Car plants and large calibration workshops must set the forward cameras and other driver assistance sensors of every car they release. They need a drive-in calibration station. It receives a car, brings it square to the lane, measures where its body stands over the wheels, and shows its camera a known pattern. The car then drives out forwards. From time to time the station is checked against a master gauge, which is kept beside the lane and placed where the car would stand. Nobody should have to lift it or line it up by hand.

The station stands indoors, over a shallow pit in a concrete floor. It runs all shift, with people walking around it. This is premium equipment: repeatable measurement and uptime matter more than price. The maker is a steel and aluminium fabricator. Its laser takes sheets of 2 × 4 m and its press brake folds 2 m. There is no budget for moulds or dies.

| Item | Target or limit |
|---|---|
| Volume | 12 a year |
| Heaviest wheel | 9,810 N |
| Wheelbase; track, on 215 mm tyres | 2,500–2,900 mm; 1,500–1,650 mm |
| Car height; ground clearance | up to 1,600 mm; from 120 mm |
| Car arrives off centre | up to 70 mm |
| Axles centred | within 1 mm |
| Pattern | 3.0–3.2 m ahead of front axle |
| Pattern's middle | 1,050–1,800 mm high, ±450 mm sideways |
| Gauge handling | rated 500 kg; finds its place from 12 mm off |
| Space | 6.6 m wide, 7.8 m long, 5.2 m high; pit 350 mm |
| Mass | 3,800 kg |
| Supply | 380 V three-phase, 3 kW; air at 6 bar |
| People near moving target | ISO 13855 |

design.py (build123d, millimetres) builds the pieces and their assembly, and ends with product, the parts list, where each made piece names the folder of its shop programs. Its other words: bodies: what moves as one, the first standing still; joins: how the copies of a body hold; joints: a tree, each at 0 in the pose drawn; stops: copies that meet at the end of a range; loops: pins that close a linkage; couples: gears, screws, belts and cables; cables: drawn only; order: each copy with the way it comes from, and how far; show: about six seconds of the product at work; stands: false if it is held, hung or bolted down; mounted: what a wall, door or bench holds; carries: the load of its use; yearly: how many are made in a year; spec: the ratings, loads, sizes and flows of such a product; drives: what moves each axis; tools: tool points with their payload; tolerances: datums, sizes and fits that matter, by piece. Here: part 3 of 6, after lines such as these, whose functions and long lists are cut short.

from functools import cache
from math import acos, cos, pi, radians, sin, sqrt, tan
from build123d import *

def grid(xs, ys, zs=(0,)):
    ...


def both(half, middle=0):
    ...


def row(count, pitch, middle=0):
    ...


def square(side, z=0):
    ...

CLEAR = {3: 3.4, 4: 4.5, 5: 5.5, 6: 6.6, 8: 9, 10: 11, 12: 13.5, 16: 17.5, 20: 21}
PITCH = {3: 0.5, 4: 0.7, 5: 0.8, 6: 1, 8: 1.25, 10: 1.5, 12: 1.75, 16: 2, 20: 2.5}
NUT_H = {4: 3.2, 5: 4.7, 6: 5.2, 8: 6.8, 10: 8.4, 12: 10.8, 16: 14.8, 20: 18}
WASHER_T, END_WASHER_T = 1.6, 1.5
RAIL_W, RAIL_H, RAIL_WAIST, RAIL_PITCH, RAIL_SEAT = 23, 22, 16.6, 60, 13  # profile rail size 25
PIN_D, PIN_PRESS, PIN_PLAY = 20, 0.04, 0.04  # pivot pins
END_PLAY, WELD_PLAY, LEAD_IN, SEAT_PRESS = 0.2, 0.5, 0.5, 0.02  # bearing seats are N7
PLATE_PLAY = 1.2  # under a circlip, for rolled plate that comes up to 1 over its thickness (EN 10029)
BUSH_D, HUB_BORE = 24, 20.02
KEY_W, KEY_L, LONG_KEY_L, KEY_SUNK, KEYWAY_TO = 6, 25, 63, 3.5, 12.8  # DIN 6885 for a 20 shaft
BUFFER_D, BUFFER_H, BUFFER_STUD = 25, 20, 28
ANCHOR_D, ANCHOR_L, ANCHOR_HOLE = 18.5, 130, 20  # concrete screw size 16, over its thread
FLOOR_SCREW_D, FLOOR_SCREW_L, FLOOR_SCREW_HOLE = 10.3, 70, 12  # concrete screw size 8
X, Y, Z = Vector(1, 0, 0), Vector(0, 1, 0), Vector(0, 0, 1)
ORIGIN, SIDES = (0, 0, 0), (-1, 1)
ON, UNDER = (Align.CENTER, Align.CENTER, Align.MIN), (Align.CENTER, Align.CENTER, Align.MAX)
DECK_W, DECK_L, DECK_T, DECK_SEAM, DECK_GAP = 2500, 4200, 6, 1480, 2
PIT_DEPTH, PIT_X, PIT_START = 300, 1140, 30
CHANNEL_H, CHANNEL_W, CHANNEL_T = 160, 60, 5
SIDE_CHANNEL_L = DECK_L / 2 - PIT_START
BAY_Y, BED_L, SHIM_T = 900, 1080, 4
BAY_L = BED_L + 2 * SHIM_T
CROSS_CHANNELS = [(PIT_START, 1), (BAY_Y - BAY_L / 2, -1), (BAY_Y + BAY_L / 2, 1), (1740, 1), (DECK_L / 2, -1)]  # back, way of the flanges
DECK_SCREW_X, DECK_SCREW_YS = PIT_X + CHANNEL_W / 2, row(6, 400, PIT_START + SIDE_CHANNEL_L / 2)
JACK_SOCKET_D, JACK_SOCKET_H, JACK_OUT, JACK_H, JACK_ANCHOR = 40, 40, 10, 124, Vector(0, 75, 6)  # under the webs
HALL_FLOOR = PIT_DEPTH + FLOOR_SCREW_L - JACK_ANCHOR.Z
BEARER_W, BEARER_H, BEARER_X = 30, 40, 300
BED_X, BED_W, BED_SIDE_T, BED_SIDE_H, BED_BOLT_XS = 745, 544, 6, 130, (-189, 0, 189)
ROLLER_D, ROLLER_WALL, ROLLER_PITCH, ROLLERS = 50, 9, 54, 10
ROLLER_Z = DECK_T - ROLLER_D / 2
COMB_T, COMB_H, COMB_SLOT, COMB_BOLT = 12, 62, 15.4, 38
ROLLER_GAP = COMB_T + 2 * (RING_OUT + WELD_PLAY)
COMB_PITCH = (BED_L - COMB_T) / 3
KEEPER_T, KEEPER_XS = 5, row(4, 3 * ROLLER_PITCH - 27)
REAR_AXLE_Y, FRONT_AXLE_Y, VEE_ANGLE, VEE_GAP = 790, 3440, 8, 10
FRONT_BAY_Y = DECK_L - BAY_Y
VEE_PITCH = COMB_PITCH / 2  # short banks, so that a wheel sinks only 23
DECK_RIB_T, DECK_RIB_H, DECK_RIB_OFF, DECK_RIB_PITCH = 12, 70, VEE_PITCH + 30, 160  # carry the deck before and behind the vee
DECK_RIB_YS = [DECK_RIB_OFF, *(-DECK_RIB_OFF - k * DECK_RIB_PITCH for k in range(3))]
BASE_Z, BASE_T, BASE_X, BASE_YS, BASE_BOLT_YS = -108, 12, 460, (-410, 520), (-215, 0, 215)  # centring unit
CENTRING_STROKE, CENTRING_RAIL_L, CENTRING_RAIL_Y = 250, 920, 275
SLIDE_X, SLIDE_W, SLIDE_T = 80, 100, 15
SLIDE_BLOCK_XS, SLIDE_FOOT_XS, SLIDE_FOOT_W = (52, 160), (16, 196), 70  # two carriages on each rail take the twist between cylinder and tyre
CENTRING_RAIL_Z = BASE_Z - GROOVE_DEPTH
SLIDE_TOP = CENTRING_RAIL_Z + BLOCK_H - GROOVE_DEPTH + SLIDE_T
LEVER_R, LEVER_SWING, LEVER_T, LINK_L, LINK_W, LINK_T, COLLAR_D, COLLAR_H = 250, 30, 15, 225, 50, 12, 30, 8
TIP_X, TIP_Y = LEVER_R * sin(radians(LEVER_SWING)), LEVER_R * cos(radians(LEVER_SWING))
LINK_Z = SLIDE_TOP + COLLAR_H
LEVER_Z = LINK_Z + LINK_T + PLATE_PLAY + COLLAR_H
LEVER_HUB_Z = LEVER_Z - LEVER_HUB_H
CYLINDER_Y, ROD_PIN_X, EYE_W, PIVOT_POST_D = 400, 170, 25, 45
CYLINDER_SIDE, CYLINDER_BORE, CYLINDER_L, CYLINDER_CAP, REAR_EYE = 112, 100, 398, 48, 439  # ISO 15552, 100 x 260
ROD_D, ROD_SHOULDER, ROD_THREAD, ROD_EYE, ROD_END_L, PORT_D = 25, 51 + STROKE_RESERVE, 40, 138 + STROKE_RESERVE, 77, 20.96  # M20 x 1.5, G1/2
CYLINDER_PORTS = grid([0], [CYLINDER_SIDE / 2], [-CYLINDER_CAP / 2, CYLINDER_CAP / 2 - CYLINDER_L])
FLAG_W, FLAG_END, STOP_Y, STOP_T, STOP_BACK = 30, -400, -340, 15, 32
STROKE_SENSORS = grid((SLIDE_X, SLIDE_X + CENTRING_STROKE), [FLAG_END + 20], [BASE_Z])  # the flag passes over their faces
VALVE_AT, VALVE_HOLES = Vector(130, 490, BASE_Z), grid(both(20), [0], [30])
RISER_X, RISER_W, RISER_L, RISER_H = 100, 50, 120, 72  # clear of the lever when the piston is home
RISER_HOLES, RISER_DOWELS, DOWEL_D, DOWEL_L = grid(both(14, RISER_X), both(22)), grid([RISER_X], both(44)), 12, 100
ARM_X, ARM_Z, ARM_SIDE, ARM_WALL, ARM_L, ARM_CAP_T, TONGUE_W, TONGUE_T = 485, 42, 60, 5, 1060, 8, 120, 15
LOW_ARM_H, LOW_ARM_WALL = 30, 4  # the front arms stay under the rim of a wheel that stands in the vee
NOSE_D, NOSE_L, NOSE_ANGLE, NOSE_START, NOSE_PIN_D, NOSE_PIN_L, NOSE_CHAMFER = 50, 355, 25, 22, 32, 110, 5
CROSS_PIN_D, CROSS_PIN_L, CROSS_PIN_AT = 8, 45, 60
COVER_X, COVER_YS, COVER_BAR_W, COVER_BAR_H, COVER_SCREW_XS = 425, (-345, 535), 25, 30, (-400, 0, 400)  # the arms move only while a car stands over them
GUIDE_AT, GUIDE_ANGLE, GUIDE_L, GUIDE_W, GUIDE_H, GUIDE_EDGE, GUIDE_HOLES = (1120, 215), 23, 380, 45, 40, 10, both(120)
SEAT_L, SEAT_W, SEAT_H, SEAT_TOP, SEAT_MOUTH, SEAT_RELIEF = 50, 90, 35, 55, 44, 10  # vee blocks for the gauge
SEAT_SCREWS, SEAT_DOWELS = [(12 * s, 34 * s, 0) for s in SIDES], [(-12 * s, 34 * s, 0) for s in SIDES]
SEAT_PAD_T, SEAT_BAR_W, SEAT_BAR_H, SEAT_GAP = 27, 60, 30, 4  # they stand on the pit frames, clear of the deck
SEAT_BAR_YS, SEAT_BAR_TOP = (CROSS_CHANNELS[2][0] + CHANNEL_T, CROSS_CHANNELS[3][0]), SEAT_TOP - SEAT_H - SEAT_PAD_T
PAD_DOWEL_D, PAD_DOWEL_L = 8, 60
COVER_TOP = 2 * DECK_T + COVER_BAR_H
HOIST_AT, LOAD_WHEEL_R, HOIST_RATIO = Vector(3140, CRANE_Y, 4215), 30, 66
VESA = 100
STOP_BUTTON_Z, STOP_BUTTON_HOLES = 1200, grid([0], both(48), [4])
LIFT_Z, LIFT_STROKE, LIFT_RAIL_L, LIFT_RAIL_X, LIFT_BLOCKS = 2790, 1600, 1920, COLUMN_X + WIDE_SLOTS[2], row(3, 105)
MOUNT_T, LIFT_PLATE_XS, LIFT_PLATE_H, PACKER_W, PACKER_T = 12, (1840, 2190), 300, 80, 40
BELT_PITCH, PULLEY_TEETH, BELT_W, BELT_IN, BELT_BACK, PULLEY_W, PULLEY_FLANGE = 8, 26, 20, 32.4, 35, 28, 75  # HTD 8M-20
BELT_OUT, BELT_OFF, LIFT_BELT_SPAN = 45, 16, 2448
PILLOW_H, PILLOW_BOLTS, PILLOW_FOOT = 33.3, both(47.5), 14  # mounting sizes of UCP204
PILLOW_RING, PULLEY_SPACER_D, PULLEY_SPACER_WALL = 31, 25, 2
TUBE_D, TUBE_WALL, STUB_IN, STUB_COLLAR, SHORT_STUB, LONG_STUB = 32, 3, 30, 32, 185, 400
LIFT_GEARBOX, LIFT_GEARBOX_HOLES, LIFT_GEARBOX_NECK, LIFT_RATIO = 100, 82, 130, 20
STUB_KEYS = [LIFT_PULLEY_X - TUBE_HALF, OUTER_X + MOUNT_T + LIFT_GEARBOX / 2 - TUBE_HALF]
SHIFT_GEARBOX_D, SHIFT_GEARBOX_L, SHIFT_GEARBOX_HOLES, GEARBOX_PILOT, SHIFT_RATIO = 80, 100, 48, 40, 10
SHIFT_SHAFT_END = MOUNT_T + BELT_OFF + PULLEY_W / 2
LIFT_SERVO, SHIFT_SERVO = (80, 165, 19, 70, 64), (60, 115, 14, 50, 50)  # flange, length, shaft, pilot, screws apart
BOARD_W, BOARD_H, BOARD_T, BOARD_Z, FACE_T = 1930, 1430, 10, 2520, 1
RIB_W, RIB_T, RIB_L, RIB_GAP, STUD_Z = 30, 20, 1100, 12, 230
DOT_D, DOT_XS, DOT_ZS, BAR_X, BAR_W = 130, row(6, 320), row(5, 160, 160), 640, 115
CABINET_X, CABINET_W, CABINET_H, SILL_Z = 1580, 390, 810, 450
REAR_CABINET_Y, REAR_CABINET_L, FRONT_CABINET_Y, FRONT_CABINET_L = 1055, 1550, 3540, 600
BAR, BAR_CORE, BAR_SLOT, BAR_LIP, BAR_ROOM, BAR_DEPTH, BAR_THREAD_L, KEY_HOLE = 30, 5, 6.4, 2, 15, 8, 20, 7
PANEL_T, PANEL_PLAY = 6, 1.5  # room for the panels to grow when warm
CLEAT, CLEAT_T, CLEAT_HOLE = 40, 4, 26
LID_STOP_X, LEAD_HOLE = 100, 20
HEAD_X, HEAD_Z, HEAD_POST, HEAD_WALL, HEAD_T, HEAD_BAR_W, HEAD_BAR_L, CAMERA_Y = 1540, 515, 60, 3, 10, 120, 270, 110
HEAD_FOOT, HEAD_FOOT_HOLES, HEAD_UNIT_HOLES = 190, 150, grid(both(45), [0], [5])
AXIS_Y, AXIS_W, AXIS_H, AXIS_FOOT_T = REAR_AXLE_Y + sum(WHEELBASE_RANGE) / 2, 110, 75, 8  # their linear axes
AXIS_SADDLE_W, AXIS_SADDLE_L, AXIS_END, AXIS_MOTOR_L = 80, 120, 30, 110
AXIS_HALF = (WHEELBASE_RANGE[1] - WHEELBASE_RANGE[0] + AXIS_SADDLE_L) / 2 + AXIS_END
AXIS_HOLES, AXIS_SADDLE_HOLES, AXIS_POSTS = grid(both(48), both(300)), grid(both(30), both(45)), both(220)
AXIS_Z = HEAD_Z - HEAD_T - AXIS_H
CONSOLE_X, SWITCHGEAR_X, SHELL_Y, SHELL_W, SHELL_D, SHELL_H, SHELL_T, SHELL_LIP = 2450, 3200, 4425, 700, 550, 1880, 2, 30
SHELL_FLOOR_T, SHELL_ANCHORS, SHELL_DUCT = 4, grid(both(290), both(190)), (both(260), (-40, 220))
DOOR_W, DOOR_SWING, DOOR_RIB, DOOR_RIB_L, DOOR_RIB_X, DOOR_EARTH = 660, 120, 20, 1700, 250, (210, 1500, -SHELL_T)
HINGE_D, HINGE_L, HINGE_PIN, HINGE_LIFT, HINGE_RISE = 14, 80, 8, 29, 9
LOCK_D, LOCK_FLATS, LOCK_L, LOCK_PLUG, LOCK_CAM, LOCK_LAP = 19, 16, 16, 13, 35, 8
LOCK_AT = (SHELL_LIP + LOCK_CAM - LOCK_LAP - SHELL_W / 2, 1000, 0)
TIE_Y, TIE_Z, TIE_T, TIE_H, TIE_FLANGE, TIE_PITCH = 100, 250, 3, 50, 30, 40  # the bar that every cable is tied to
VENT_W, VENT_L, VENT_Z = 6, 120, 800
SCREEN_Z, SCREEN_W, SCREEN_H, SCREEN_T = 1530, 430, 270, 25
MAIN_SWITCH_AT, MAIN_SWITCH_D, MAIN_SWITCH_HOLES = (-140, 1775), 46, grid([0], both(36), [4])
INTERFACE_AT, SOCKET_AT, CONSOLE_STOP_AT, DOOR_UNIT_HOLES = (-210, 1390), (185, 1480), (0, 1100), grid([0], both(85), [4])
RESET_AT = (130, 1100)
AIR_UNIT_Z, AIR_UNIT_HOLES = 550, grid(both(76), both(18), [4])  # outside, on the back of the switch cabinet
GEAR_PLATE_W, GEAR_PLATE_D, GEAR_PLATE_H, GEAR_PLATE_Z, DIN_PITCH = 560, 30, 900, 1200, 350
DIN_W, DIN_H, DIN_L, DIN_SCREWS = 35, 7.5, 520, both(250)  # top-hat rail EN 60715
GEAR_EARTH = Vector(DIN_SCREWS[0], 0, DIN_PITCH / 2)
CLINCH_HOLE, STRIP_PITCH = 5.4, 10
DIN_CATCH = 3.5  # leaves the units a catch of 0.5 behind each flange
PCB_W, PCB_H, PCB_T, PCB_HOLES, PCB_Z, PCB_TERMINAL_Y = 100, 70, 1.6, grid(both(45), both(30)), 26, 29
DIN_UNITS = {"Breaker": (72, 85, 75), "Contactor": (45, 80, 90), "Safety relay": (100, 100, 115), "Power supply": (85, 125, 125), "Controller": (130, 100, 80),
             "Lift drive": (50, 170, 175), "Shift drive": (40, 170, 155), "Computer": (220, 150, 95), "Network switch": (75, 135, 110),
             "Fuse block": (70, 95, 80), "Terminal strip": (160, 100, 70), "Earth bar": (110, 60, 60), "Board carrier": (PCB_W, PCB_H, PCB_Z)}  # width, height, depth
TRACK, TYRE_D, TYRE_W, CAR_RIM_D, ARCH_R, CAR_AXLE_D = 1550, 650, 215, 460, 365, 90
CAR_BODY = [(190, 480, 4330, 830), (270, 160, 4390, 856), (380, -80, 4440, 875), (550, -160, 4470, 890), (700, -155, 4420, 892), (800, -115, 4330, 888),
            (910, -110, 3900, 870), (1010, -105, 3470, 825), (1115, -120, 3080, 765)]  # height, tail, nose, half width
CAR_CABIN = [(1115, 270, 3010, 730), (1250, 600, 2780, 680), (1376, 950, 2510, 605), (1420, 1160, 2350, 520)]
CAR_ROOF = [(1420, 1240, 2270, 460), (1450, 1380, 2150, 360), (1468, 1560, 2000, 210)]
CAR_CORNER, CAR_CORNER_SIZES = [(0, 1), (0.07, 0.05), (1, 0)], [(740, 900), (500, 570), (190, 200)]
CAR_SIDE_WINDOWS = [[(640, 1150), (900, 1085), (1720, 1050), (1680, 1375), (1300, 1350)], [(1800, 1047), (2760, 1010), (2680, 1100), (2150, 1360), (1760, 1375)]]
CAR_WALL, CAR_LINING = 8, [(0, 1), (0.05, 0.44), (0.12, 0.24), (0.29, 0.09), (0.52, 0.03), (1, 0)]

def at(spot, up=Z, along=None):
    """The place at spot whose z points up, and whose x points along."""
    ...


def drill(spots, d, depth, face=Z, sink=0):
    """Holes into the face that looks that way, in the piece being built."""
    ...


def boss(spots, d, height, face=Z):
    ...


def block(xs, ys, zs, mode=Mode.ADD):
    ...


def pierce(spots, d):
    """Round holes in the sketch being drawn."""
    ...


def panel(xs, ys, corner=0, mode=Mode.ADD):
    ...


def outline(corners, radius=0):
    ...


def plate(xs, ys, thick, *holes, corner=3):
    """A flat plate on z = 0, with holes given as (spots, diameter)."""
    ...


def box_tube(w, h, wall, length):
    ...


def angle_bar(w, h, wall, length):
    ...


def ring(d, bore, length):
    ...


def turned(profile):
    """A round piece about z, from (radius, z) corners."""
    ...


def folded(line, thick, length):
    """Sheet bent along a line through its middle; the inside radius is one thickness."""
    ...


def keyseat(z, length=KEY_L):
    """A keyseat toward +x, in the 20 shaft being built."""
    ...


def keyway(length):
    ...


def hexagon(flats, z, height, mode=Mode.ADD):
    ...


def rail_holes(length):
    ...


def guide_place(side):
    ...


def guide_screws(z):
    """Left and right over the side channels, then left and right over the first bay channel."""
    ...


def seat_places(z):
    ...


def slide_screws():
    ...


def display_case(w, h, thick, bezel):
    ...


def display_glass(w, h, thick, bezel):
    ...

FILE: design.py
def stub_blank(length, stock=0):
    r, c = PIN_D / 2 + stock, 1 + stock
    return turned([(0, -STUB_IN), (r - c, -STUB_IN), (r, c - STUB_IN), (r, length - c), (r - c, length), (0, length)])


def make_short_stub():
    with BuildPart() as stub:
        add(stub_blank(SHORT_STUB))
        keyseat(STUB_KEYS[0])
    return stub.part


def make_long_stub():
    with BuildPart() as stub:
        add(stub_blank(LONG_STUB))
        keyseat(STUB_KEYS[0])
        keyseat(STUB_KEYS[1], LONG_KEY_L)
    return stub.part


def make_pillow_housing():
    with BuildPart() as housing:
        add(plate(both(63.5), both(19), PILLOW_FOOT, (grid(PILLOW_BOLTS, [0]), 12), corner=8))
        boss([(0, -13, PILLOW_H)], 64, 26, Y)
        drill([(0, 20, PILLOW_H)], 28.4, 40, Y)
        drill([(0, 6.1, PILLOW_H)], 36.1, 12.2, Y)
    return housing.part


def make_pillow_ring():
    with BuildPart() as inner:
        boss([(0, -PILLOW_RING / 2, PILLOW_H)], 28.2, PILLOW_RING, Y)
        boss([(0, -6, PILLOW_H)], 36, 12, Y)
        drill([(0, 20, PILLOW_H)], HUB_BORE, 40, Y)
    return inner.part


def servo_rotor_profile(side, length, shaft, play=0):
    """Shaft, magnet drum, and the disc of brake or encoder."""
    r, drum, disc = shaft / 2 + play, 0.27 * side + play, 0.33 * side + play
    steps = [(r, 28), (r, play - 16), (drum, play - 16), (drum, -0.55 * length - play), (r, -0.55 * length - play), (r, play - 0.7 * length),
             (disc, play - 0.7 * length), (disc, -0.74 * length - play), (r, -0.74 * length - play), (r, 10 - length - play)]
    return [(0, 28), *steps, (0, steps[-1][1])]


def servo_case(side, length, shaft, pilot, holes):
    with BuildPart() as case:
        with BuildSketch():
            RectangleRounded(side, side, 4)
        extrude(amount=-length)
        with Locations(*square(side, -8)):
            Box(side - holes + 11, side - holes + 11, length, align=UNDER, mode=Mode.SUBTRACT)
        boss([ORIGIN], pilot, 3)
        boss(grid([0], [side / 2], [15 - length, 55 - length]), 20, 18, Y)  # encoder and power plugs
        drill(square(holes), CLEAR[5], 8)
        add(turned(servo_rotor_profile(side, length, shaft, 0.1)), mode=Mode.SUBTRACT)
    return case.part


def make_lift_servo():
    return servo_case(*LIFT_SERVO)


def make_lift_rotor():
    return turned(servo_rotor_profile(*LIFT_SERVO[:3]))


def make_shift_servo():
    return servo_case(*SHIFT_SERVO)


def make_shift_rotor():
    return turned(servo_rotor_profile(*SHIFT_SERVO[:3]))


def lift_servo_holes():
    return grid([LIFT_GEARBOX_NECK], both(LIFT_SERVO[4] / 2), both(LIFT_SERVO[4] / 2, LIFT_GEARBOX / 2))


def make_lift_gearbox():
    half, mouth = LIFT_GEARBOX / 2, [(LIFT_GEARBOX_NECK, 0, LIFT_GEARBOX / 2)]
    with BuildPart() as case:
        add(plate(both(half), both(half), LIFT_GEARBOX, (square(LIFT_GEARBOX_HOLES), CLEAR[6]), corner=6))
        boss([ORIGIN], GEARBOX_PILOT, 4, -Z)
        boss(mouth, 76, LIFT_GEARBOX_NECK - half, -X)
        block((LIFT_GEARBOX_NECK - 20, LIFT_GEARBOX_NECK), both(LIFT_SERVO[0] / 2), both(LIFT_SERVO[0] / 2, half))
        Hole(16.05)
        drill([(0, 0, 80.1)], 60.2, 60.2)
        drill(mouth, LIFT_SERVO[3] + 0.05, 4, X)
        drill(mouth, 32.1, LIFT_GEARBOX_NECK, X)
        drill(lift_servo_holes(), 5, 15, X)
    return case.part


def make_lift_gearbox_output():
    with BuildPart() as output:
        boss([ORIGIN], 32, LIFT_GEARBOX)
        boss([(0, 0, 20)], 60, 60)
        keyway(LIFT_GEARBOX)
    return output.part


def make_lift_gearbox_input():
    mouth = [(LIFT_GEARBOX_NECK - 5, 0, LIFT_GEARBOX / 2)]
    with BuildPart() as hub:
        boss(mouth, 32, LIFT_GEARBOX_NECK - 35.1, -X)
        drill(mouth, LIFT_SERVO[2], 25, X)
    return hub.part


def make_shift_gearbox():
    back = [(0, 0, -SHIFT_GEARBOX_L)]
    with BuildPart() as case:
        boss([ORIGIN], SHIFT_GEARBOX_D, SHIFT_GEARBOX_L - 25, -Z)
        block(both(SHIFT_SERVO[0] / 2), both(SHIFT_SERVO[0] / 2), (-SHIFT_GEARBOX_L, 25 - SHIFT_GEARBOX_L))
        boss([ORIGIN], GEARBOX_PILOT, 4)
        Hole(12.55)
        drill([(0, 0, -19.9)], 50.2, 35.2)
        drill(back, SHIFT_SERVO[3] + 0.05, 4, -Z)
        drill(square(SHIFT_GEARBOX_HOLES), 6, 16)
        drill(square(SHIFT_SERVO[4], -SHIFT_GEARBOX_L), 5, 15, -Z)
    return case.part


def make_shift_gearbox_output():
    shoulder = SHIFT_SHAFT_END - PULLEY_W
    with BuildPart() as output:
        boss([(0, 0, -55)], 50, 35)
        boss([(0, 0, -20)], 25, 20 + shoulder)
        boss([(0, 0, shoulder)], PIN_D, PULLEY_W)
        keyseat(MOUNT_T + BELT_OFF)
        drill([(0, 0, SHIFT_SHAFT_END)], 5, 12.5)
    return output.part


def make_shift_gearbox_input():
    with BuildPart() as hub:
        boss([(0, 0, 5 - SHIFT_GEARBOX_L)], 25, SHIFT_GEARBOX_L - 60.1)
        drill([(0, 0, 5 - SHIFT_GEARBOX_L)], SHIFT_SERVO[2], 25, -Z)
    return hub.part


# ---- Target board
def make_board_panel():
    return plate(both(BOARD_W / 2), both(BOARD_H / 2), BOARD_T)


def make_board_mask():
    """The dots and bars are the marks that the car's camera is read by."""
    with BuildPart() as mask:
        with BuildSketch():
            RectangleRounded(BOARD_W, BOARD_H, 3)
            pierce(grid(DOT_XS, DOT_ZS), DOT_D)
            for x in both(BAR_X):
                panel(both(BAR_W / 2, x), both(BOARD_H / 2 - 10), 2, Mode.SUBTRACT)
        extrude(amount=FACE_T)
    return mask.part


def make_board_rib():
    with BuildPart() as rib:
        Box(RIB_W, RIB_T, RIB_L)
        drill(grid([0], [RIB_T / 2], both(STUD_Z, LIFT_Z - BOARD_Z)), 10, RIB_T, Y)
    return rib.part


# ---- Measuring cabinets
@cache
def bar_section():
    face, lip, floor = BAR / 2, BAR / 2 - BAR_LIP, BAR / 2 - BAR_DEPTH
    half = [(face, BAR_SLOT / 2), (lip, BAR_SLOT / 2), (lip, BAR_ROOM / 2), (floor + 3, BAR_ROOM / 2), (floor, BAR_ROOM / 2 - 3)]
    slot = outline(half + [(x, -y) for x, y in half[::-1]])
    with BuildSketch() as section:
        RectangleRounded(BAR, BAR, 2)
        with PolarLocations(0, 4):
            add(slot, mode=Mode.SUBTRACT)
        pierce([ORIGIN], BAR_CORE)
    return section.sketch


def make_cabinet_upright():
    with BuildPart() as bar:
        extrude(bar_section(), CABINET_H / 2, both=True)
        for face in (X, Y):
            drill([face * BAR / 2 + Z * z for z in both((CABINET_H - BAR) / 2)], KEY_HOLE, BAR, face)  # for the hexagon key
    return bar.part

def cabinet_rail(over):
    half = over / 2 - BAR
    with BuildPart() as bar:
        extrude(bar_section(), half, both=True)
        for s in SIDES:
            drill([(0, 0, s * half)], 6, BAR_THREAD_L, Z * s)
    return bar.part


def make_cabinet_end_rail():
    return cabinet_rail(CABINET_W)


def make_cabinet_long_rail():
    return cabinet_rail(REAR_CABINET_L)


def make_cabinet_short_rail():
    return cabinet_rail(FRONT_CABINET_L)


def in_slots(over, middle=0):
    return both(over / 2 - BAR + BAR_DEPTH - PANEL_PLAY, middle)


def wall_panel(over, top=CABINET_H - BAR + BAR_DEPTH - PANEL_PLAY):
    return plate(in_slots(over), (BAR - BAR_DEPTH, top), PANEL_T)


def lid(length, *holes):
    with BuildPart() as top:
        add(plate(in_slots(CABINET_W), in_slots(length), PANEL_T, *holes))
        with Locations(*grid(both(CABINET_W / 2), both(length / 2))):
            Box(2 * (BAR + PANEL_PLAY), 2 * (BAR + PANEL_PLAY), PANEL_T, align=ON, mode=Mode.SUBTRACT)
    return top.part


def make_end_panel():
    return wall_panel(CABINET_W)


def make_long_back():
    return wall_panel(REAR_CABINET_L)


def make_short_back():
    return wall_panel(FRONT_CABINET_L)


def make_long_apron():
    return wall_panel(REAR_CABINET_L, SILL_Z)


def make_short_apron():
    return wall_panel(FRONT_CABINET_L, SILL_Z)


def make_long_lid():
    return lid(REAR_CABINET_L)


def make_short_lid():
    return lid(FRONT_CABINET_L, ([(LID_STOP_X, y) for _, y, _ in STOP_BUTTON_HOLES], CLEAR[8]), ([(LID_STOP_X, 0)], LEAD_HOLE))


def make_upright_cap():
    with BuildPart() as cap:
        add(plate(both(BAR / 2), both(BAR / 2), 2, corner=2))
        boss([ORIGIN], BAR_CORE + PIN_PRESS, 8, -Z)
    return cap.part


def make_bar_nut():
    with BuildPart() as nut:
        block(both(8), both(5.5), (-4.5, 0))
        Hole(3)
    return nut.part


def make_floor_cleat():
    with BuildPart() as cleat:
        add(angle_bar(CLEAT, CLEAT, CLEAT_T, CLEAT))
        drill([(CLEAT_HOLE, CLEAT_T, 0)], FLOOR_SCREW_HOLE, CLEAT_T, Y)
        drill([(CLEAT_T, BAR / 2, 0)], CLEAR[6], CLEAT_T, X)
    return cleat.part


def make_head_foot():
    return plate(both(HEAD_FOOT / 2), both(HEAD_FOOT / 2), HEAD_T, (square(HEAD_FOOT_HOLES), FLOOR_SCREW_HOLE), ([ORIGIN], LEAD_HOLE))


def make_head_post():
    return box_tube(HEAD_POST, HEAD_POST, HEAD_WALL, HEAD_Z - 2 * HEAD_T)


def make_head_bar():
    units = [(x, y) for x, _, _ in HEAD_UNIT_HOLES for y in (*row(3, CAMERA_Y), CAMERA_Y / 2)]
    return plate(both(HEAD_BAR_W / 2), both(HEAD_BAR_L / 2), HEAD_T, (units, 5), ([ORIGIN], LEAD_HOLE))


def make_sliding_bar():
    units = [(x, y) for x, _, _ in HEAD_UNIT_HOLES for y in row(3, CAMERA_Y)]
    return plate(both(HEAD_BAR_W / 2), both(HEAD_BAR_L / 2), HEAD_T, (units, 5), (AXIS_SADDLE_HOLES, CLEAR[6]))


def make_axis_post():
    return box_tube(HEAD_POST, HEAD_POST, HEAD_WALL, AXIS_Z - 2 * HEAD_T)


def make_axis_bed():
    return plate(both(AXIS_W / 2), both(AXIS_HALF), HEAD_T, (AXIS_HOLES, 6))


def axis_section(play=0):
    half = [(32 + play, 0), (32 + play, 30 + play), (26 + play, 30 + play), (26 + play, 40 - play), (32 + play, 40 - play), (32 + play, 55 + play)]
    return Plane.XZ * outline(half + [(-x, z) for x, z in half[::-1]])


def make_wheelbase_axis():
    with BuildPart() as axis:
        add(plate(both(AXIS_W / 2), both(AXIS_HALF), AXIS_FOOT_T, (AXIS_HOLES, CLEAR[6])))
        extrude(axis_section(), AXIS_HALF, both=True)
        for s in SIDES:
            block(both(AXIS_SADDLE_W / 2), (s * (AXIS_HALF - AXIS_END), s * AXIS_HALF), (0, AXIS_H - 5))
        block(both(30), (AXIS_HALF, AXIS_HALF + AXIS_MOTOR_L), (5, 65))  # motor with its driver
    return axis.part


def make_wheelbase_saddle():
    with BuildPart() as saddle:
        block(both(AXIS_SADDLE_W / 2), both(AXIS_SADDLE_L / 2), (25, AXIS_H))
        extrude(axis_section(0.05), AXIS_SADDLE_L, both=True, mode=Mode.SUBTRACT)
        drill([(x, y, AXIS_H) for x, y, _ in AXIS_SADDLE_HOLES], 6, 14)
    return saddle.part


def head_unit(height, lens_d):
    with BuildPart() as unit:
        add(plate(both(54), both(22), 5, (HEAD_UNIT_HOLES, CLEAR[5])))
        add(plate(both(35), both(22), height))
        boss([(35, 0, height - 28)], lens_d, 4, X)
        drill([(39, 0, height - 28)], lens_d - 6, 3, X)
    return unit.part


def make_camera():
    return head_unit(125, 36)


def make_projector():
    return head_unit(80, 26)


def make_wheel_sensor():
    return head_unit(55, 18)


def make_scanner():
    with BuildPart() as scanner:
        add(plate(both(45), both(50), 30, corner=20))
        boss([(0, 10, 25)], 38, 110, Vector(0, -0.25, 1).normalized())
        add(Pos(0, -25, 120) * plate(both(33), both(45), 45, corner=15))
    return scanner.part


# ---- Console and switch cabinet
def shell_line():
    x, y = (SHELL_W - SHELL_T) / 2, (SHELL_D - SHELL_T) / 2
    half = [(SHELL_W / 2 - SHELL_LIP, -y), (x, -y), (x, y)]
    return half + [(-x, y) for x, y in half[::-1]]


def vents(z):
    with BuildSketch() as slots:
        with Locations(*grid(row(3, VENT_L + 20), row(5, 3 * VENT_W, z))):
            SlotOverall(VENT_L, VENT_W)
    return slots.sketch


def vented_shell():
    with BuildPart() as shell:
        add(folded(shell_line(), SHELL_T, SHELL_H - 2 * SHELL_FLOOR_T))
        extrude(Plane.XZ * vents(VENT_Z), -SHELL_D, mode=Mode.SUBTRACT)
    return shell.part


def make_switchgear_shell():
    with BuildPart() as shell:
        add(vented_shell())
        drill([(x, SHELL_D / 2, AIR_UNIT_Z + z - SHELL_H / 2) for x, z, _ in AIR_UNIT_HOLES], CLEAR[4], SHELL_T, Y)
    return shell.part


def make_console_shell():
    middle = SCREEN_Z - SHELL_H / 2
    with BuildPart() as shell:
        add(vented_shell())
        drill(grid([-SHELL_W / 2], both(VESA / 2), both(VESA / 2, middle)), CLEAR[4], SHELL_T, -X)  # VESA 100
        drill([(-SHELL_W / 2, 0, middle)], LEAD_HOLE, SHELL_T, -X)
    return shell.part


def make_shell_roof():
    return plate(both(SHELL_W / 2), both(SHELL_D / 2), SHELL_T, corner=2 * SHELL_T)


def make_shell_floor():
    with BuildPart() as floor:
        with BuildSketch():
            RectangleRounded(SHELL_W, SHELL_D, 2 * SHELL_T)
            panel(*SHELL_DUCT, 20, Mode.SUBTRACT)
            pierce(SHELL_ANCHORS, FLOOR_SCREW_HOLE)
        extrude(amount=SHELL_FLOOR_T)
    return floor.part


def gear_plate_line():
    x = (GEAR_PLATE_W - SHELL_T) / 2
    return [(-x, GEAR_PLATE_D), (-x, SHELL_T / 2), (x, SHELL_T / 2), (x, GEAR_PLATE_D)]


def make_gear_plate():
    with BuildPart() as mount:
        add(folded(gear_plate_line(), SHELL_T, GEAR_PLATE_H))
        drill([*grid(DIN_SCREWS, [0], row(3, DIN_PITCH)), GEAR_EARTH], CLINCH_HOLE, SHELL_T, -Y)
    return mount.part


def make_clinch_nut():
    return turned([(2, -0.9), (CLINCH_HOLE / 2, -0.9), (CLINCH_HOLE / 2, 0), (3.95, 0), (3.95, 2), (2, 2)])


def tie_bar_line():
    x = (SHELL_W - TIE_T) / 2 - SHELL_T
    return [(x, TIE_FLANGE), (x, TIE_T / 2), (-x, TIE_T / 2), (-x, TIE_FLANGE)]


def make_tie_bar():  # its flanges are welded to the side walls
    with BuildPart() as bar:
        add(folded(tie_bar_line(), TIE_T, TIE_H))
        drill(grid(row(15, TIE_PITCH), [0]), 10, TIE_T, -Y)
    return bar.part


def make_door_rib():
    return box_tube(DOOR_RIB, DOOR_RIB, SHELL_T, DOOR_RIB_L)


def make_hinge_pin_half():
    with BuildPart() as half:
        boss([ORIGIN], HINGE_D, HINGE_L / 2, -Y)
        boss([ORIGIN], HINGE_PIN, HINGE_LIFT, Y)
        block((4, 8), (-HINGE_L / 2, -2), (-40, 0))  # flag, on the side wall
        with Locations(Rot(0, DOOR_SWING, 0)):
            add(extrude(outline([(0, -14), (0, -2), (-9, -2), (-9, 15), (-24, 15), (-24, -14)]), 3, both=True, mode=Mode.PRIVATE))  # stop
    return half.part


def make_hinge_eye_half():
    with BuildPart() as half:
        boss([ORIGIN], HINGE_D, HINGE_L / 2, Y)
        block((-45, 0), (2, HINGE_L / 2), (SHELL_T - HINGE_RISE, -3))
        drill([ORIGIN], HINGE_PIN + 0.2, HINGE_LIFT + 1, -Y)
    return half.part


def make_lock_barrel():
    with BuildPart() as barrel:
        boss([ORIGIN], LOCK_D, LOCK_L, -Z)
        Box(LOCK_D, LOCK_FLATS, 2 * LOCK_L, mode=Mode.INTERSECT)
        boss([ORIGIN], LOCK_D + 4, 2.5)
        Hole(LOCK_PLUG / 2 + 0.05)
    return barrel.part


def make_lock_ring():
    with BuildPart() as nut:
        hexagon(22, -SHELL_T, -3)
        drill([ORIGIN], LOCK_D, LOCK_L)
    return nut.part


def make_lock_cam():
    root, grip = -LOCK_L - END_PLAY, -2 * SHELL_T - END_PLAY
    with BuildPart() as plug:
        boss([(0, 0, root)], LOCK_PLUG, 2.5 - root)
        block(both(1.2), both(4), (-12, 2.5), Mode.SUBTRACT)
        extrude(Plane.XZ * outline([(-8, root), (15, root), (19, grip), (LOCK_CAM, grip), (LOCK_CAM, grip - 2), (20.5, grip - 2), (16.5, root - 2), (-8, root - 2)]), 8, both=True)
    return plug.part


def make_earth_stud():
    return turned([(0, 0), (10, 0), (10, 3), (3, 3), (3, 18), (0, 18)])


def door(*fittings):
    """Each fitting is (where, its screw holes, their size, its cable hole)."""
    lock = Vector(LOCK_AT) - Y * SHELL_H / 2
    with BuildPart() as leaf:
        with BuildSketch():
            RectangleRounded(DOOR_W, SHELL_H - 6, 3)
            pierce([lock], LOCK_D + 0.3)
            with Locations(*[lock + Y * s * (LOCK_FLATS / 2 + 2.15) for s in SIDES]):
                Rectangle(LOCK_D, 4)
            add(vents(-VENT_Z), mode=Mode.SUBTRACT)
            for (x, z), holes, size, lead in fittings:
                pierce([(x + dx, z + dz - SHELL_H / 2) for dx, dz, _ in holes], CLEAR[size])
                pierce([(x, z - SHELL_H / 2)], lead)
        extrude(amount=SHELL_T)
    return leaf.part


def make_switchgear_door():
    return door((MAIN_SWITCH_AT, MAIN_SWITCH_HOLES, 4, MAIN_SWITCH_D + 1))


def make_console_door():
    return door((INTERFACE_AT, DOOR_UNIT_HOLES, 4, LEAD_HOLE), (SOCKET_AT, DOOR_UNIT_HOLES, 4, LEAD_HOLE), (CONSOLE_STOP_AT, STOP_BUTTON_HOLES, 8, LEAD_HOLE),
                (RESET_AT, STOP_BUTTON_HOLES, 8, LEAD_HOLE))


def make_touch_panel():
    return display_case(SCREEN_W, SCREEN_H, SCREEN_T, 20)


def make_touch_screen():
    return display_glass(SCREEN_W, SCREEN_H, SCREEN_T, 20)


def make_main_switch():
    with BuildPart() as switch:
        add(plate(both(30), both(44), 4, (MAIN_SWITCH_HOLES, CLEAR[4]), corner=20))
        boss([ORIGIN], MAIN_SWITCH_D, 70, -Z)
        boss([ORIGIN], 54, 18)
        add(plate(both(7), both(29), 38, corner=5))
    return switch.part


def door_unit(width, depth):
    with BuildPart() as unit:
        add(plate(both(width / 2), both(72), depth, corner=12))
        fillet(unit.edges().group_by(Axis.Z)[-1], 6)
        add(plate(both(15), both(95), 4, (DOOR_UNIT_HOLES, CLEAR[4])))
    return unit.part


def make_vehicle_interface():
    return door_unit(110, 60)


def make_service_port():
    return door_unit(70, 28)


def din_section(play=0):
    half = [(13.5 + play, -play), (13.5 + play, DIN_H - 1), (DIN_W / 2, DIN_H - 1), (DIN_W / 2, DIN_H), *([] if play else [(12.5, DIN_H), (12.5, 1)])]
    return Plane.YZ * outline(half + [(-y, z) for y, z in half[::-1]])


def make_din_rail():
    with BuildPart() as rail:
        extrude(din_section(), DIN_L / 2, both=True)
        drill(grid(DIN_SCREWS, [0]), CLEAR[4], 1, -Z)
    return rail.part


def din_unit(name, pitch=18):
    """A case that clips on the rail, with a terminal ledge above and below."""
    w, h, depth = DIN_UNITS[name]
    with BuildPart() as unit:
        block(both(w / 2), both(h / 2), (3, depth - 16))
        block(both(w / 2), both(h / 2 - 18), (3, depth))
        drill(grid(row(w // pitch, pitch), both(h / 2 - 9), [depth - 16]), 7, 6)
        extrude(din_section(DIN_CATCH), w, both=True, mode=Mode.SUBTRACT)
    return unit.part


def make_breaker():
    return din_unit("Breaker")


def make_contactor():
    return din_unit("Contactor")


def make_safety_relay():
    return din_unit("Safety relay")


def make_power_supply():
    return din_unit("Power supply")


def make_fuse_block():
    return din_unit("Fuse block")


def make_controller():
    return din_unit("Controller")


def make_lift_drive():
    return din_unit("Lift drive")


def make_shift_drive():
    return din_unit("Shift drive")


def make_terminal_strip():
    return din_unit("Terminal strip", STRIP_PITCH)


def make_earth_bar():
    return din_unit("Earth bar")


def make_air_unit():
    with BuildPart() as unit:
        add(plate(both(85), both(30), 4, (AIR_UNIT_HOLES, CLEAR[4])))
        block(both(65), both(30), (0, 70))
        boss([(-40, -30, 40)], 40, 90, -Y)  # filter bowl
        boss([(-40, 30, 40)], 36, 50, Y)  # regulator's knob
        boss([(-40, 0, 70)], 40, 20)  # pressure gauge
    return unit.part


def make_computer():
    return din_unit("Computer")


def make_network_switch():
    return din_unit("Network switch")


def make_board_carrier():
    with BuildPart() as carrier:
        block(both(PCB_W / 2), both(PCB_H / 2), (3, PCB_Z - 6))
        boss([(x, y, PCB_Z) for x, y, _ in PCB_HOLES], 7, 6, -Z)
        drill([(x, y, PCB_Z) for x, y, _ in PCB_HOLES], 3, 10)
        extrude(din_section(DIN_CATCH), PCB_W, both=True, mode=Mode.SUBTRACT)
    return carrier.part


def make_output_board():  # switches the lamps, the light bar and the lift's brake
    return plate(both(PCB_W / 2), both(PCB_H / 2), PCB_T, (PCB_HOLES, 3.2), corner=0)


# ---- The car that is being calibrated
@cache
def car_plan(z, tail, nose, width, across, along, inset):
    """A level section whose four corners reach so far across and along. Inside the skin they are left angular."""
    corner, radius = (CAR_LINING, 0) if inset else (CAR_CORNER, across / 2)
    plan = [(s * (width - inset - across * x), end - e * (inset + along * y))
            for s, e, end in ((1, 1, nose), (-1, 1, nose), (-1, -1, tail), (1, -1, tail)) for x, y in corner[::s * e]]
    return Plane.XY.offset(z + inset * (1 if z < TYRE_D else -1)) * outline(plan, radius)


def car_skin(inset=0):
    with BuildPart() as skin:
        for levels, corner in zip((CAR_BODY, CAR_CABIN, CAR_ROOF), CAR_CORNER_SIZES):
            loft([car_plan(*level, *corner, inset) for level in levels], ruled=True)
    return Solid(Shell([Face(face.outer_wire(), face.inner_wires()) if face.is_planar else face for face in skin.faces()]))


@cache
def car_shell():
    return car_skin() - car_skin(CAR_WALL)


@cache
def car_zone(name):
    """The room in which the skin is glass, lamp or valance."""
    with BuildPart() as zone:
        if name == "glass":
            extrude(Plane.XZ * outline([(-570, 1150), (570, 1150), (490, 1380), (-490, 1380)], 40), 3200, dir=Y)
            for window in CAR_SIDE_WINDOWS:
                extrude(Plane.YZ * outline(window, 15), 1000, both=True)
        elif name == "lamp":
            half = [(430, 965), (470, 875), (950, 865), (950, 995)]
            extrude(Plane.XZ.offset(-140) * outline(half + [(-x, z) for x, z in half[::-1]]), 400, dir=-Y)
        else:
            extrude(Plane.XZ.offset(-350) * outline([(-840, 180), (840, 180), (660, 480), (-660, 480)]), 600, dir=-Y)
    return zone.part


def car_axles():
    vee = ROLLER_Z - VEE_PITCH * sin(radians(VEE_ANGLE)) - VEE_GAP * tan(radians(VEE_ANGLE))
    return [(REAR_AXLE_Y, DECK_T + TYRE_D / 2), (FRONT_AXLE_Y, vee + (ROLLER_D + TYRE_D) / 2 / cos(radians(VEE_ANGLE)))]


def make_car_body():
    with BuildPart() as body:
        add(car_shell())
        for name in ("glass", "lamp", "valance"):
            add(car_zone(name), mode=Mode.SUBTRACT)
        for y, z in car_axles():
            block(both(200), both(15, y), (CAR_BODY[0][0] + 1, z))
        for s in SIDES:
            drill([(s * 1000, y, z) for y, z in car_axles()], 2 * ARCH_R, 400, X * s)
            boss([(0, y, z) for y, z in car_axles()], CAR_AXLE_D, TRACK / 2, X * s)
            boss([(s * 815, 2580, 950)], 50, 180, Vector(s, 0, 0.7).normalized())
            add(at((s * 950, 2620, 1105), -Y) * plate(both(105), both(60), 80, corner=50))
    return body.part


def make_car_glass():
    with BuildPart() as glass:
        add(car_skin(CAR_WALL))
        block(both(1000), (280, 3300), (1000, 1500), Mode.INTERSECT)
        add(car_skin(2 * CAR_WALL), mode=Mode.SUBTRACT)
    return glass.part


def make_car_lamps():
    return car_shell() & car_zone("lamp")


def make_car_valance():
    return car_shell() & car_zone("valance")


def make_car_tyre():
    with BuildPart() as tyre:
        add(ring(TYRE_D, CAR_RIM_D, TYRE_W))
        chamfer(tyre.edges().filter_by(GeomType.CIRCLE).group_by(SortBy.RADIUS)[-1], 15)
        boss([(0, 0, TYRE_W / 2)], CAR_RIM_D, 20)
    return tyre.part


def make_car_wheel():
    with BuildPart() as wheel:
        with BuildSketch():
            Circle(CAR_RIM_D / 2)
            with PolarLocations(0, 5):
                add(outline([(65, 0), (200, -85), (215, 0), (200, 85)], 12), mode=Mode.SUBTRACT)
                add(outline([(-90, 0), (-212, -20), (-212, 20)], 4), mode=Mode.SUBTRACT)
        extrude(amount=TYRE_W / 2 - 22)
    return wheel.part


# ---- How pieces are listed, placed and put together
GUIDE = "profile rail guide size 25 with carriages, 26.5 kN"
places, bodies = {}, {"frame": []}
joins, joints, loops, couples, stops, drives, cables, mounted, carries, tools = ([] for _ in range(10))


def made(folder, material, finish):
    return {"folder": folder, "material": material, "finish": finish}


def bought(name, material, finish, grams, threads=(), **words):
    return {"bought": name, "material": material, "finish": finish, "grams": grams, **({"threads": threads} if threads else {}), **words}


def xyz(vector):
    return [round(v, 6) for v in vector]


def tapped(d, spots, depth, face=Z, pitch=0):
    return [{"male": False, "d": d, "pitch": pitch or PITCH[d], "from": xyz(spot), "to": xyz(Vector(spot) - face * depth)} for spot in spots]


def threaded(d, start, end, pitch=0):
    return [{"male": True, "d": d, "pitch": pitch or PITCH[d], "from": [0, 0, start], "to": [0, 0, end]}]


def copies(piece, shape):
    return [Pos(0, 0, HALL_FLOOR) * place * shape for place in places[piece]]


def raised(point):
    return xyz(Vector(point) + Z * HALL_FLOOR)


def cord(d, finish, through):
    cables.append({"d": d, "finish": finish, "through": [[body, raised(point), *way] for body, point, *way in through]})


def join(how, first, *others):
    joins.extend([first, other, how] for other in others)


class Kit:
    """A sub-assembly with its own origin. It names each copy, and keeps the order in which they go on."""

    def __init__(self, name, origin=Location(), body="frame"):
        self.name, self.origin, self.body, self.steps, self.names = name, origin, body, [], []

    def spot(self, point):
        return xyz((self.origin * Pos(Vector(point))).position)

    def way(self, direction):
        return xyz((self.origin * Pos(direction)).position - self.origin.position)

    def lay(self, piece, place, body=None):
        places.setdefault(piece, []).append(self.origin * place)
        name = f"{piece}-{len(places[piece])}"
        bodies.setdefault(body or self.body, []).append(name)
        self.names.append(name)
        return name

    def step(self, names, way=Z, travel=300, **words):
        self.steps.append({"put": list(names), **(words or ({"from": self.way(way), "travel": travel} if self.steps or len(names) > 1 else {}))})
        return names

    def put(self, piece, place=Location(), way=Z, travel=300, body=None):
        return self.step([self.lay(piece, place, body)], way, travel)[0]

    def put_all(self, piece, spots, way=Z, travel=300, body=None):
        return self.step([self.lay(piece, place, body) for place in spots], way, travel)

    def screw(self, piece, spots, face=Z, body=None, travel=0):
        """Screws or nuts that go onto the face that looks that way."""
        length = piece.rpartition("x")[2]
        return self.put_all(piece, [at(spot, face) for spot in spots], face, travel or (int(length) + 2 if length.isdigit() else 25), body)

    def anchor(self, piece, spots, *held, travel=ANCHOR_L, **words):
        anchors = self.step([self.lay(piece, at(spot)) for spot in spots], Z, travel, **words)
        mounted.extend([*held, *anchors])

    def clip(self, pin, spot, face=Z, body=None):
        join("snap", self.put("Circlip", at(spot, face), face, 10, body), pin)

    def shaft_end(self, spot, face, body):
        """The washer and screw that keep a keyed wheel against its shoulder."""
        self.screw("End washer", [spot], face, body)
        self.screw("Button screw M5x12", [Vector(spot) + face * END_WASHER_T], face, body)

    def sub(self, name, place=Location(), body=None):
        return Kit(name, self.origin * place, body or self.body)

    def fit(self, kit, way=Z, travel=300, **words):
        self.step(["@" + kit.name], way, travel, **words)
        self.steps.insert(-1, {"group": kit.name, "steps": kit.steps})
        self.names += kit.names

    def joint(self, name, kind, on, moves, spot, axis, **words):
        joints.append({"name": name, "type": kind, "on": on, "moves": moves, "at": raised(self.spot(spot)), "axis": self.way(axis), **words})

    def guideway(self, rail, length, place, blocks, screw):
        """A rail, screwed down in every hole; its blocks (piece, x, body) are run on from one end."""
        up = place.z_axis.direction
        self.put(rail, place, up)
        self.screw(screw, [(place * Pos(x, 0, RAIL_SEAT)).position for x in rail_holes(length)], up)
        self.step([self.lay(piece, place * Pos(x, 0), body) for piece, x, body in blocks], place.x_axis.direction, length)

    def unit(self, parts, place=Location(), way=Z, travel=300):
        """The parts (piece, body) of one bought unit."""
        return self.step([self.lay(piece, place, body) for piece, body in parts], way, travel)

    def bearing(self, size, place, fixed, turning, way):
        return self.step([self.lay(f"{size} inner ring", place, fixed), self.lay(f"{size} outer ring", place, turning)], way, 40)


station = Kit("station")


# ---- Platform
CYLINDER = "ISO 15552 air cylinder 100 x 260 with rear eye and built-in stroke encoder 24 V, 4712 N at 6 bar"
SEALED_BEARING = "sealed ball bearing 88502 C3, 15 x 35 x 11, inner ring 14.4 wide"
WHEEL_LOAD = 9810


def pit_frame(name, origin):
    kit = Kit(f"{name} pit frame", origin)
    middle = PIT_START + SIDE_CHANNEL_L / 2
    left = kit.put("Side channel", at((-PIT_X, middle, -CHANNEL_H / 2), -Y, Z))
    across = [kit.put("Bay channel" if abs(y - BAY_Y) == BAY_L / 2 else "Cross channel", at((0, y, -CHANNEL_H / 2), X * -way, Z), X) for y, way in CROSS_CHANNELS]
    join("weld", left, *across)
    for place in (origin.inverse() * place for place in seat_places(SEAT_BAR_TOP)):
        if place.position.Y < DECK_L / 2:
            bar = kit.put("Seat bar", at((place.position.X, sum(SEAT_BAR_YS) / 2, SEAT_BAR_TOP - SEAT_BAR_H / 2), Y, Z), X, 2 * PIT_X)
            join("weld", bar, *across[2:4], kit.put("Seat pad", place))
    right = kit.put("Side channel", at((PIT_X, middle, -CHANNEL_H / 2), Y, Z), X)
    join("weld", right, *across)
    if name == "rear":
        for bar, spot, way in zip((left, right, across[1], across[1]), guide_screws(-CHANNEL_T), (-X, X, -Y, -Y)):
            join("weld", bar, kit.put("Weld nut", at(spot, -Z), way, 100))
    for bearer in kit.put_all("Bearer", [at((x, BAY_Y, BEARER_H / 2 - CHANNEL_H), Y, Z) for x in both(BEARER_X)]):
        join("weld", bearer, *across[1:3])
    feet, jacks, socket_z = [], [], PIT_DEPTH - CHANNEL_H - JACK_SOCKET_H
    for k in (0, 1, 2, 4):
        y, way = CROSS_CHANNELS[k]
        aside, out = (60, JACK_SOCKET_D / 2) if k == 4 else (0, JACK_OUT)  # clear of the other frame and its jacks
        feet += [at((x, y + way * out, -PIT_DEPTH), Z, X * way) for x in both(BED_X, aside)]
        join("weld", across[k], *kit.put_all("Jack socket", [foot * Pos(0, 0, socket_z) for foot in feet[-2:]], -Z))
    for k, foot in enumerate(feet, 1):
        jack = kit.sub(f"{name} jack {k}", foot)
        jacks.append(jack.put("Jack"))
        jack.put("Nut M16", Pos(0, 0, socket_z - NUT_H[16]), travel=60)
        kit.fit(jack, -Z, 60)
    station.fit(kit, path=[[0, 50, 0], [0, 0, 500]])
    station.anchor("Floor screw", [kit.spot((foot * Pos(JACK_ANCHOR)).position) for foot in feet], *jacks, travel=PIT_DEPTH + 100)


def roller(bed, place, piece, pitch):
    name = f"roller {len(places.get('Roller inner ring', [])) // 2 + 1}"
    kit = bed.sub(name, place)
    tube = kit.put(piece, body=name)
    kit.put(f"{piece} shaft", travel=pitch + 20)
    for s in SIDES:
        _, outer = kit.bearing("Roller", at((0, 0, s * (pitch - ROLLER_GAP) / 2), Z * -s), "frame", name, Z * s)
        join("press", outer, tube)
    kit.joint(name, "hinge", "frame", name, ORIGIN, Z)
    return kit


def roller_bed(name, origin, vee):
    """A flat bed of three rows, or two sloping banks of one row each."""
    kit = Kit(name, origin)
    axle, low = FRONT_AXLE_Y - FRONT_BAY_Y, ROLLER_Z - VEE_PITCH * sin(radians(VEE_ANGLE))
    banks = [Pos(0, axle, low) * Rot(0, 0, turn) * Pos(0, VEE_GAP) * Rot(VEE_ANGLE, 0, 0) for turn in (0, 180)] if vee else [Pos(0, -1.5 * COMB_PITCH, ROLLER_Z)]
    piece, pitch, rows = ("Vee roller", VEE_PITCH, 1) if vee else ("Roller", COMB_PITCH, 3)
    stations = [bank * Pos(0, k * pitch) for bank in banks for k in range(rows + 1)]
    upright = at((0, COMB_T / 2, 0), -Y)
    side = kit.put("Bed side", at((-BED_W / 2 - BED_SIDE_T, 0, 0), X))
    bars = kit.put_all("Comb", [place * upright for place in stations], X)
    if vee:
        bars += kit.put_all("Bed end", [Pos(0, y, ROLLER_Z) * upright for y in both(1.5 * COMB_PITCH)], X)
        bars += kit.put_all("Deck rib", [at((0, axle + y, -DECK_RIB_H / 2), X) for y in DECK_RIB_YS], X)
    join("weld", side, *bars)
    join("weld", kit.put("Bed side", at((BED_W / 2, 0, 0), X), X), *bars)
    under_tyre = []
    for k, middle in enumerate(bank * Pos(0, (n + 0.5) * pitch) for bank in banks for n in range(rows)):
        for x in row(ROLLERS - k % 2, ROLLER_PITCH):
            one = roller(kit, middle * at((x, 0, 0), Y), piece, pitch)
            kit.fit(one, middle.z_axis.direction, 150)
            if abs(x) <= ROLLER_PITCH and (vee or k == 1):
                under_tyre.append(one.names[0])
    carries.append({"on": under_tyre, "newtons": WHEEL_LOAD})
    for place in stations:
        up = place.z_axis.direction
        kit.put("Keeper", place * at((0, 0, COMB_SLOT / 2 + KEEPER_T / 2), X, Z), up, 100)
        kit.screw("Button screw M5x12", [(place * Pos(x, 0, COMB_SLOT / 2 + KEEPER_T)).position for x in KEEPER_XS], up)
    return kit

def centring_unit(name, origin):
    kit = Kit(f"{name} centring unit", origin)
    slides, lever_body = {1: f"{name} driven slide", -1: f"{name} mirror slide"}, f"{name} lever"
    eye_z, post_x = LINK_Z + EYE_W / 2, ROD_PIN_X - ROD_EYE - REAR_EYE
    base = kit.put("Centring base", Pos(0, 0, BASE_Z - BASE_T))
    lever_post, cylinder_post = kit.put("Lever post", Pos(0, 0, BASE_Z)), kit.put("Cylinder post", Pos(post_x, CYLINDER_Y, BASE_Z))
    faces = {1: SLIDE_X - FLAG_W / 2 - STOP_BACK, -1: SLIDE_X + FLAG_W / 2 + CENTRING_STROKE + STOP_BACK}
    join("weld", base, lever_post, cylinder_post, *kit.put_all("Stop block", [at((x - STOP_T * (s > 0), STOP_Y, BASE_Z), X) for s, x in faces.items()]))
    buffers = []
    for s, x in faces.items():
        stop = kit.sub(f"{name} stop {len(buffers) + 1}", at((x, STOP_Y, SLIDE_TOP - SLIDE_T / 2), X * s))
        buffers.append(stop.put("Buffer", Pos(0, 0, STOP_BACK - BUFFER_H)))
        stop.put("Nut M8", way=-Z, travel=30)
        kit.fit(stop, X * s, 40)
    kit.put_all("Proximity sensor", [Pos(spot) for spot in STROKE_SENSORS], travel=150)
    for y in both(CENTRING_RAIL_Y):
        kit.guideway("Centring rail", CENTRING_RAIL_L, Pos(0, y, CENTRING_RAIL_Z), [("Carriage", s * x, slides[s]) for s in SIDES for x in SLIDE_BLOCK_XS], "Cap screw M6x20")
    plates, pins = {}, {}
    for s, body in slides.items():
        slide = kit.sub(body, at(ORIGIN, Z, X * s), body)
        plates[s] = slide.put("Driven plate" if s > 0 else "Slide plate", Pos(0, 0, SLIDE_TOP - SLIDE_T))
        pins[s] = slide.put("Link pin", Pos(LINK_L - TIP_X, TIP_Y, SLIDE_TOP))
        join("press", pins[s], plates[s])
        if s > 0:
            rod_pin = slide.put("Rod pin", Pos(ROD_PIN_X, CYLINDER_Y, SLIDE_TOP))
            join("press", rod_pin, plates[s])
        kit.fit(slide)
        kit.screw("Cap screw M6x20", [(s * x, y, z) for x, y, z in slide_screws()], body=body)

    linkage = kit.sub(f"{name} linkage", body=lever_body)
    lever = linkage.put("Lever", Pos(0, 0, LEVER_Z) * Rot(0, 0, 90 + LEVER_SWING))
    hub = linkage.put("Lever hub", Pos(0, 0, LEVER_HUB_Z), -Z)
    join("weld", hub, lever)
    join("press", linkage.put("Lever bush", Pos(0, 0, LEVER_Z)), lever)
    join("press", linkage.put("Lever bush", Pos(0, 0, LEVER_HUB_Z), -Z), hub)
    kit.joint(f"{name} centring", "slide", "frame", slides[1], (SLIDE_X, CENTRING_RAIL_Y, CENTRING_RAIL_Z + RAIL_H), X, range=[0, CENTRING_STROKE])
    kit.joint(slides[-1], "slide", "frame", slides[-1], (-SLIDE_X, CENTRING_RAIL_Y, CENTRING_RAIL_Z + RAIL_H), -X)
    kit.joint(lever_body, "hinge", "frame", lever_body, (0, 0, LEVER_Z), -Z)
    for s in SIDES:
        body = slides[s].replace("slide", "link")
        link = linkage.sub(body, Pos(s * (LINK_L / 2 - TIP_X), s * TIP_Y, LINK_Z), body)
        join("press", link.put("Link"), *link.put_all("Link bush", [Pos(x, 0) for x in both(LINK_L / 2)]))
        pin = linkage.put("Link pin", at((-s * TIP_X, s * TIP_Y, LEVER_Z), -Z), -Z)
        join("press", pin, lever)
        linkage.fit(link, -Z)
        linkage.clip(pin, (-s * TIP_X, s * TIP_Y, LINK_Z), -Z)
        kit.joint(body, "hinge", lever_body, body, (-s * TIP_X, s * TIP_Y, LINK_Z + LINK_T / 2), Z)
        loops.append({"between": [body, slides[s]], "at": raised(kit.spot((s * (LINK_L - TIP_X), s * TIP_Y, LINK_Z + LINK_T / 2))), "axis": [0, 0, 1]})
    kit.fit(linkage)
    kit.clip(lever_post, (0, 0, LEVER_Z + LEVER_T + PLATE_PLAY))
    for s, body in slides.items():
        kit.clip(pins[s], (s * (LINK_L - TIP_X), s * TIP_Y, LINK_Z + LINK_T + PLATE_PLAY), body=body)

    ram = kit.sub(f"{name} cylinder", at((ROD_PIN_X - ROD_EYE, CYLINDER_Y, eye_z), X, -Z))
    pair = ram.step([ram.lay("Cylinder body", Location()), ram.lay("Cylinder rod", Location(), slides[1])])
    ram.put("Rod nut", Pos(0, 0, ROD_SHOULDER), body=slides[1])
    ram.put("Rod end", Pos(0, 0, ROD_EYE), body=slides[1])
    ram.put_all("Throttle elbow", [at(port, Y, Z) for port in CYLINDER_PORTS], Y)
    kit.fit(ram)
    kit.clip(cylinder_post, (post_x, CYLINDER_Y, LINK_Z + EYE_W + END_PLAY))
    kit.clip(rod_pin, (ROD_PIN_X, CYLINDER_Y, LINK_Z + EYE_W + END_PLAY), body=slides[1])
    kit.put("Valve", Pos(VALVE_AT))
    kit.screw("Cap screw M4x35", [VALVE_AT + hole for hole in VALVE_HOLES])
    stops.extend({"joint": f"{name} centring", "at": end, "between": [plates[1], buffer]} for end, buffer in zip((0, CENTRING_STROKE), buffers))
    drives.append({"joint": f"{name} centring", "by": pair, "rated": 4700, "peak": 4700, "speed": 80, "brake": False})
    return kit


def push_arm(body, side, y, low):
    kit = Kit(f"{body} arm", Pos(0, y), body)
    tongue = kit.put("Tongue", at((0, 0, SLIDE_TOP + RISER_H), Z, X * side))
    tube, end, z = ("Low arm", "Low arm cap", ARM_Z - (ARM_SIDE - LOW_ARM_H) / 2) if low else ("Push arm", "Arm cap", ARM_Z)
    arm = kit.put(tube, at((side * ARM_X, 0, z), Y, Z), X * side)
    caps = [kit.put("Arm cap", at((side * ARM_X, -ARM_L / 2, ARM_Z), -Y), -Y), kit.put(end, at((side * ARM_X, ARM_L / 2, z), Y), Y)]
    join("weld", arm, tongue, *caps)
    root, nose = Vector(side * ARM_X, -ARM_L / 2 - ARM_CAP_T, ARM_Z), (-Y).rotate(Axis.Z, -side * NOSE_ANGLE)
    pin = kit.put("Nose pin", at(root, nose, Z * side), -Y)
    join("weld", pin, caps[0])
    kit.put("Nose sleeve", at(root + nose * NOSE_START, nose, -Z), nose)
    join("press", kit.put("Cross pin", Pos(root + nose * (NOSE_START + CROSS_PIN_AT) - Z * CROSS_PIN_L / 2), travel=60), pin)
    return kit


def platform():
    halves = {"rear": (Location(), BAY_Y, 1), "front": (Pos(0, DECK_L) * Rot(0, 0, 180), FRONT_BAY_Y, -1)}
    for name, (origin, bay, _) in halves.items():
        pit_frame(name, origin)
        unit = centring_unit(name, origin * Pos(0, BAY_Y))
        station.fit(unit)
        station.screw("Cap screw M10x25", [unit.spot(p) for p in grid(both(BEARER_X), BASE_BOLT_YS, [BASE_Z])])
        for side, x in zip(("left", "right"), both(BED_X)):
            station.fit(roller_bed(f"{name} {side} bed", Pos(x, bay), name == "front"))
            for s in SIDES:
                station.put("Bed shim", at((x, bay + s * BED_L / 2, ROLLER_Z - COMB_BOLT), Y * s, X * -s))
                station.screw("Bolt M12x25", grid([x + dx for dx in BED_BOLT_XS], [bay + s * (BAY_L / 2 + CHANNEL_T)], [ROLLER_Z - COMB_BOLT]), Y * s, travel=100)
    for k, place in enumerate(seat_places(SEAT_TOP), 1):
        join("press", f"Seat pad-{k}", *station.put_all("Dowel 8x60", [place * Pos(x, y, -PAD_DOWEL_L) for x, y, _ in SEAT_DOWELS]))
        station.put("Deck seat", place)
        station.screw("Sunk screw M8x50", [(place * Pos(hole)).position for hole in SEAT_SCREWS])
    station.put("Middle deck")
    for name, (origin, bay, driven) in halves.items():
        half, unit = Kit(name, origin), Kit(f"{name} cover", origin * Pos(0, BAY_Y))
        station.put(f"{name.title()} deck", origin)
        station.screw("Sunk screw M5x12", [half.spot(p) for p in grid(both(DECK_SCREW_X), DECK_SCREW_YS, [DECK_T])])
        for side in SIDES:
            body = f"{name} {'driven' if side == driven else 'mirror'} slide"
            slide = next(copy for copy in bodies[body] if " plate-" in copy)
            join("press", slide, *station.put_all("Dowel", [Pos(side * x, bay + y, SLIDE_TOP - SLIDE_T + 1) for x, y, _ in RISER_DOWELS], body=body))
            station.put("Riser", Pos(side * RISER_X, bay, SLIDE_TOP), body=body)
            station.fit(push_arm(body, side, bay, name == "front"))
            station.screw("Sunk screw M10x100", [(side * x, bay + y, SLIDE_TOP + RISER_H + TONGUE_T) for x, y, _ in RISER_HOLES], body=body)
        station.put_all("Cover bar", [unit.origin * at((0, y, DECK_T + COVER_BAR_H / 2), X, Z) for y in COVER_YS])
        station.put(f"{name.title()} cover", unit.origin * Pos(0, 0, COVER_TOP - DECK_T))
        station.screw("Sunk screw M6x45", [unit.spot(p) for p in grid(COVER_SCREW_XS, COVER_YS, [COVER_TOP])])
    station.put_all("Entry guide", [guide_place(s) * at((0, 0, GUIDE_H / 2), Y, Z) for s in SIDES])
    station.screw("Sunk screw M10x60", guide_screws(DECK_T + GUIDE_H))


platform()


# ---- Crane, hoist and gauge
TRAVEL_MOTOR = "trolley gear motor with brake and inverter, 380 V 200 W, gearbox 9:1, ramped to 13.5 or 1.5 m/min"
HOIST = "chain hoist gearbox 66:1, 500 kg, with clamp hub 14, double load wheel, slip clutch and limit switches"
HOIST_MOTOR = "two-speed chain hoist motor 380 V 400 W and 100 W, with rectifier brake"
CHAIN_FEED = radians(LOAD_WHEEL_R)  # mm a degree
HOIST_CLEAR = -200  # degrees that lift the gauge over the kerb plates
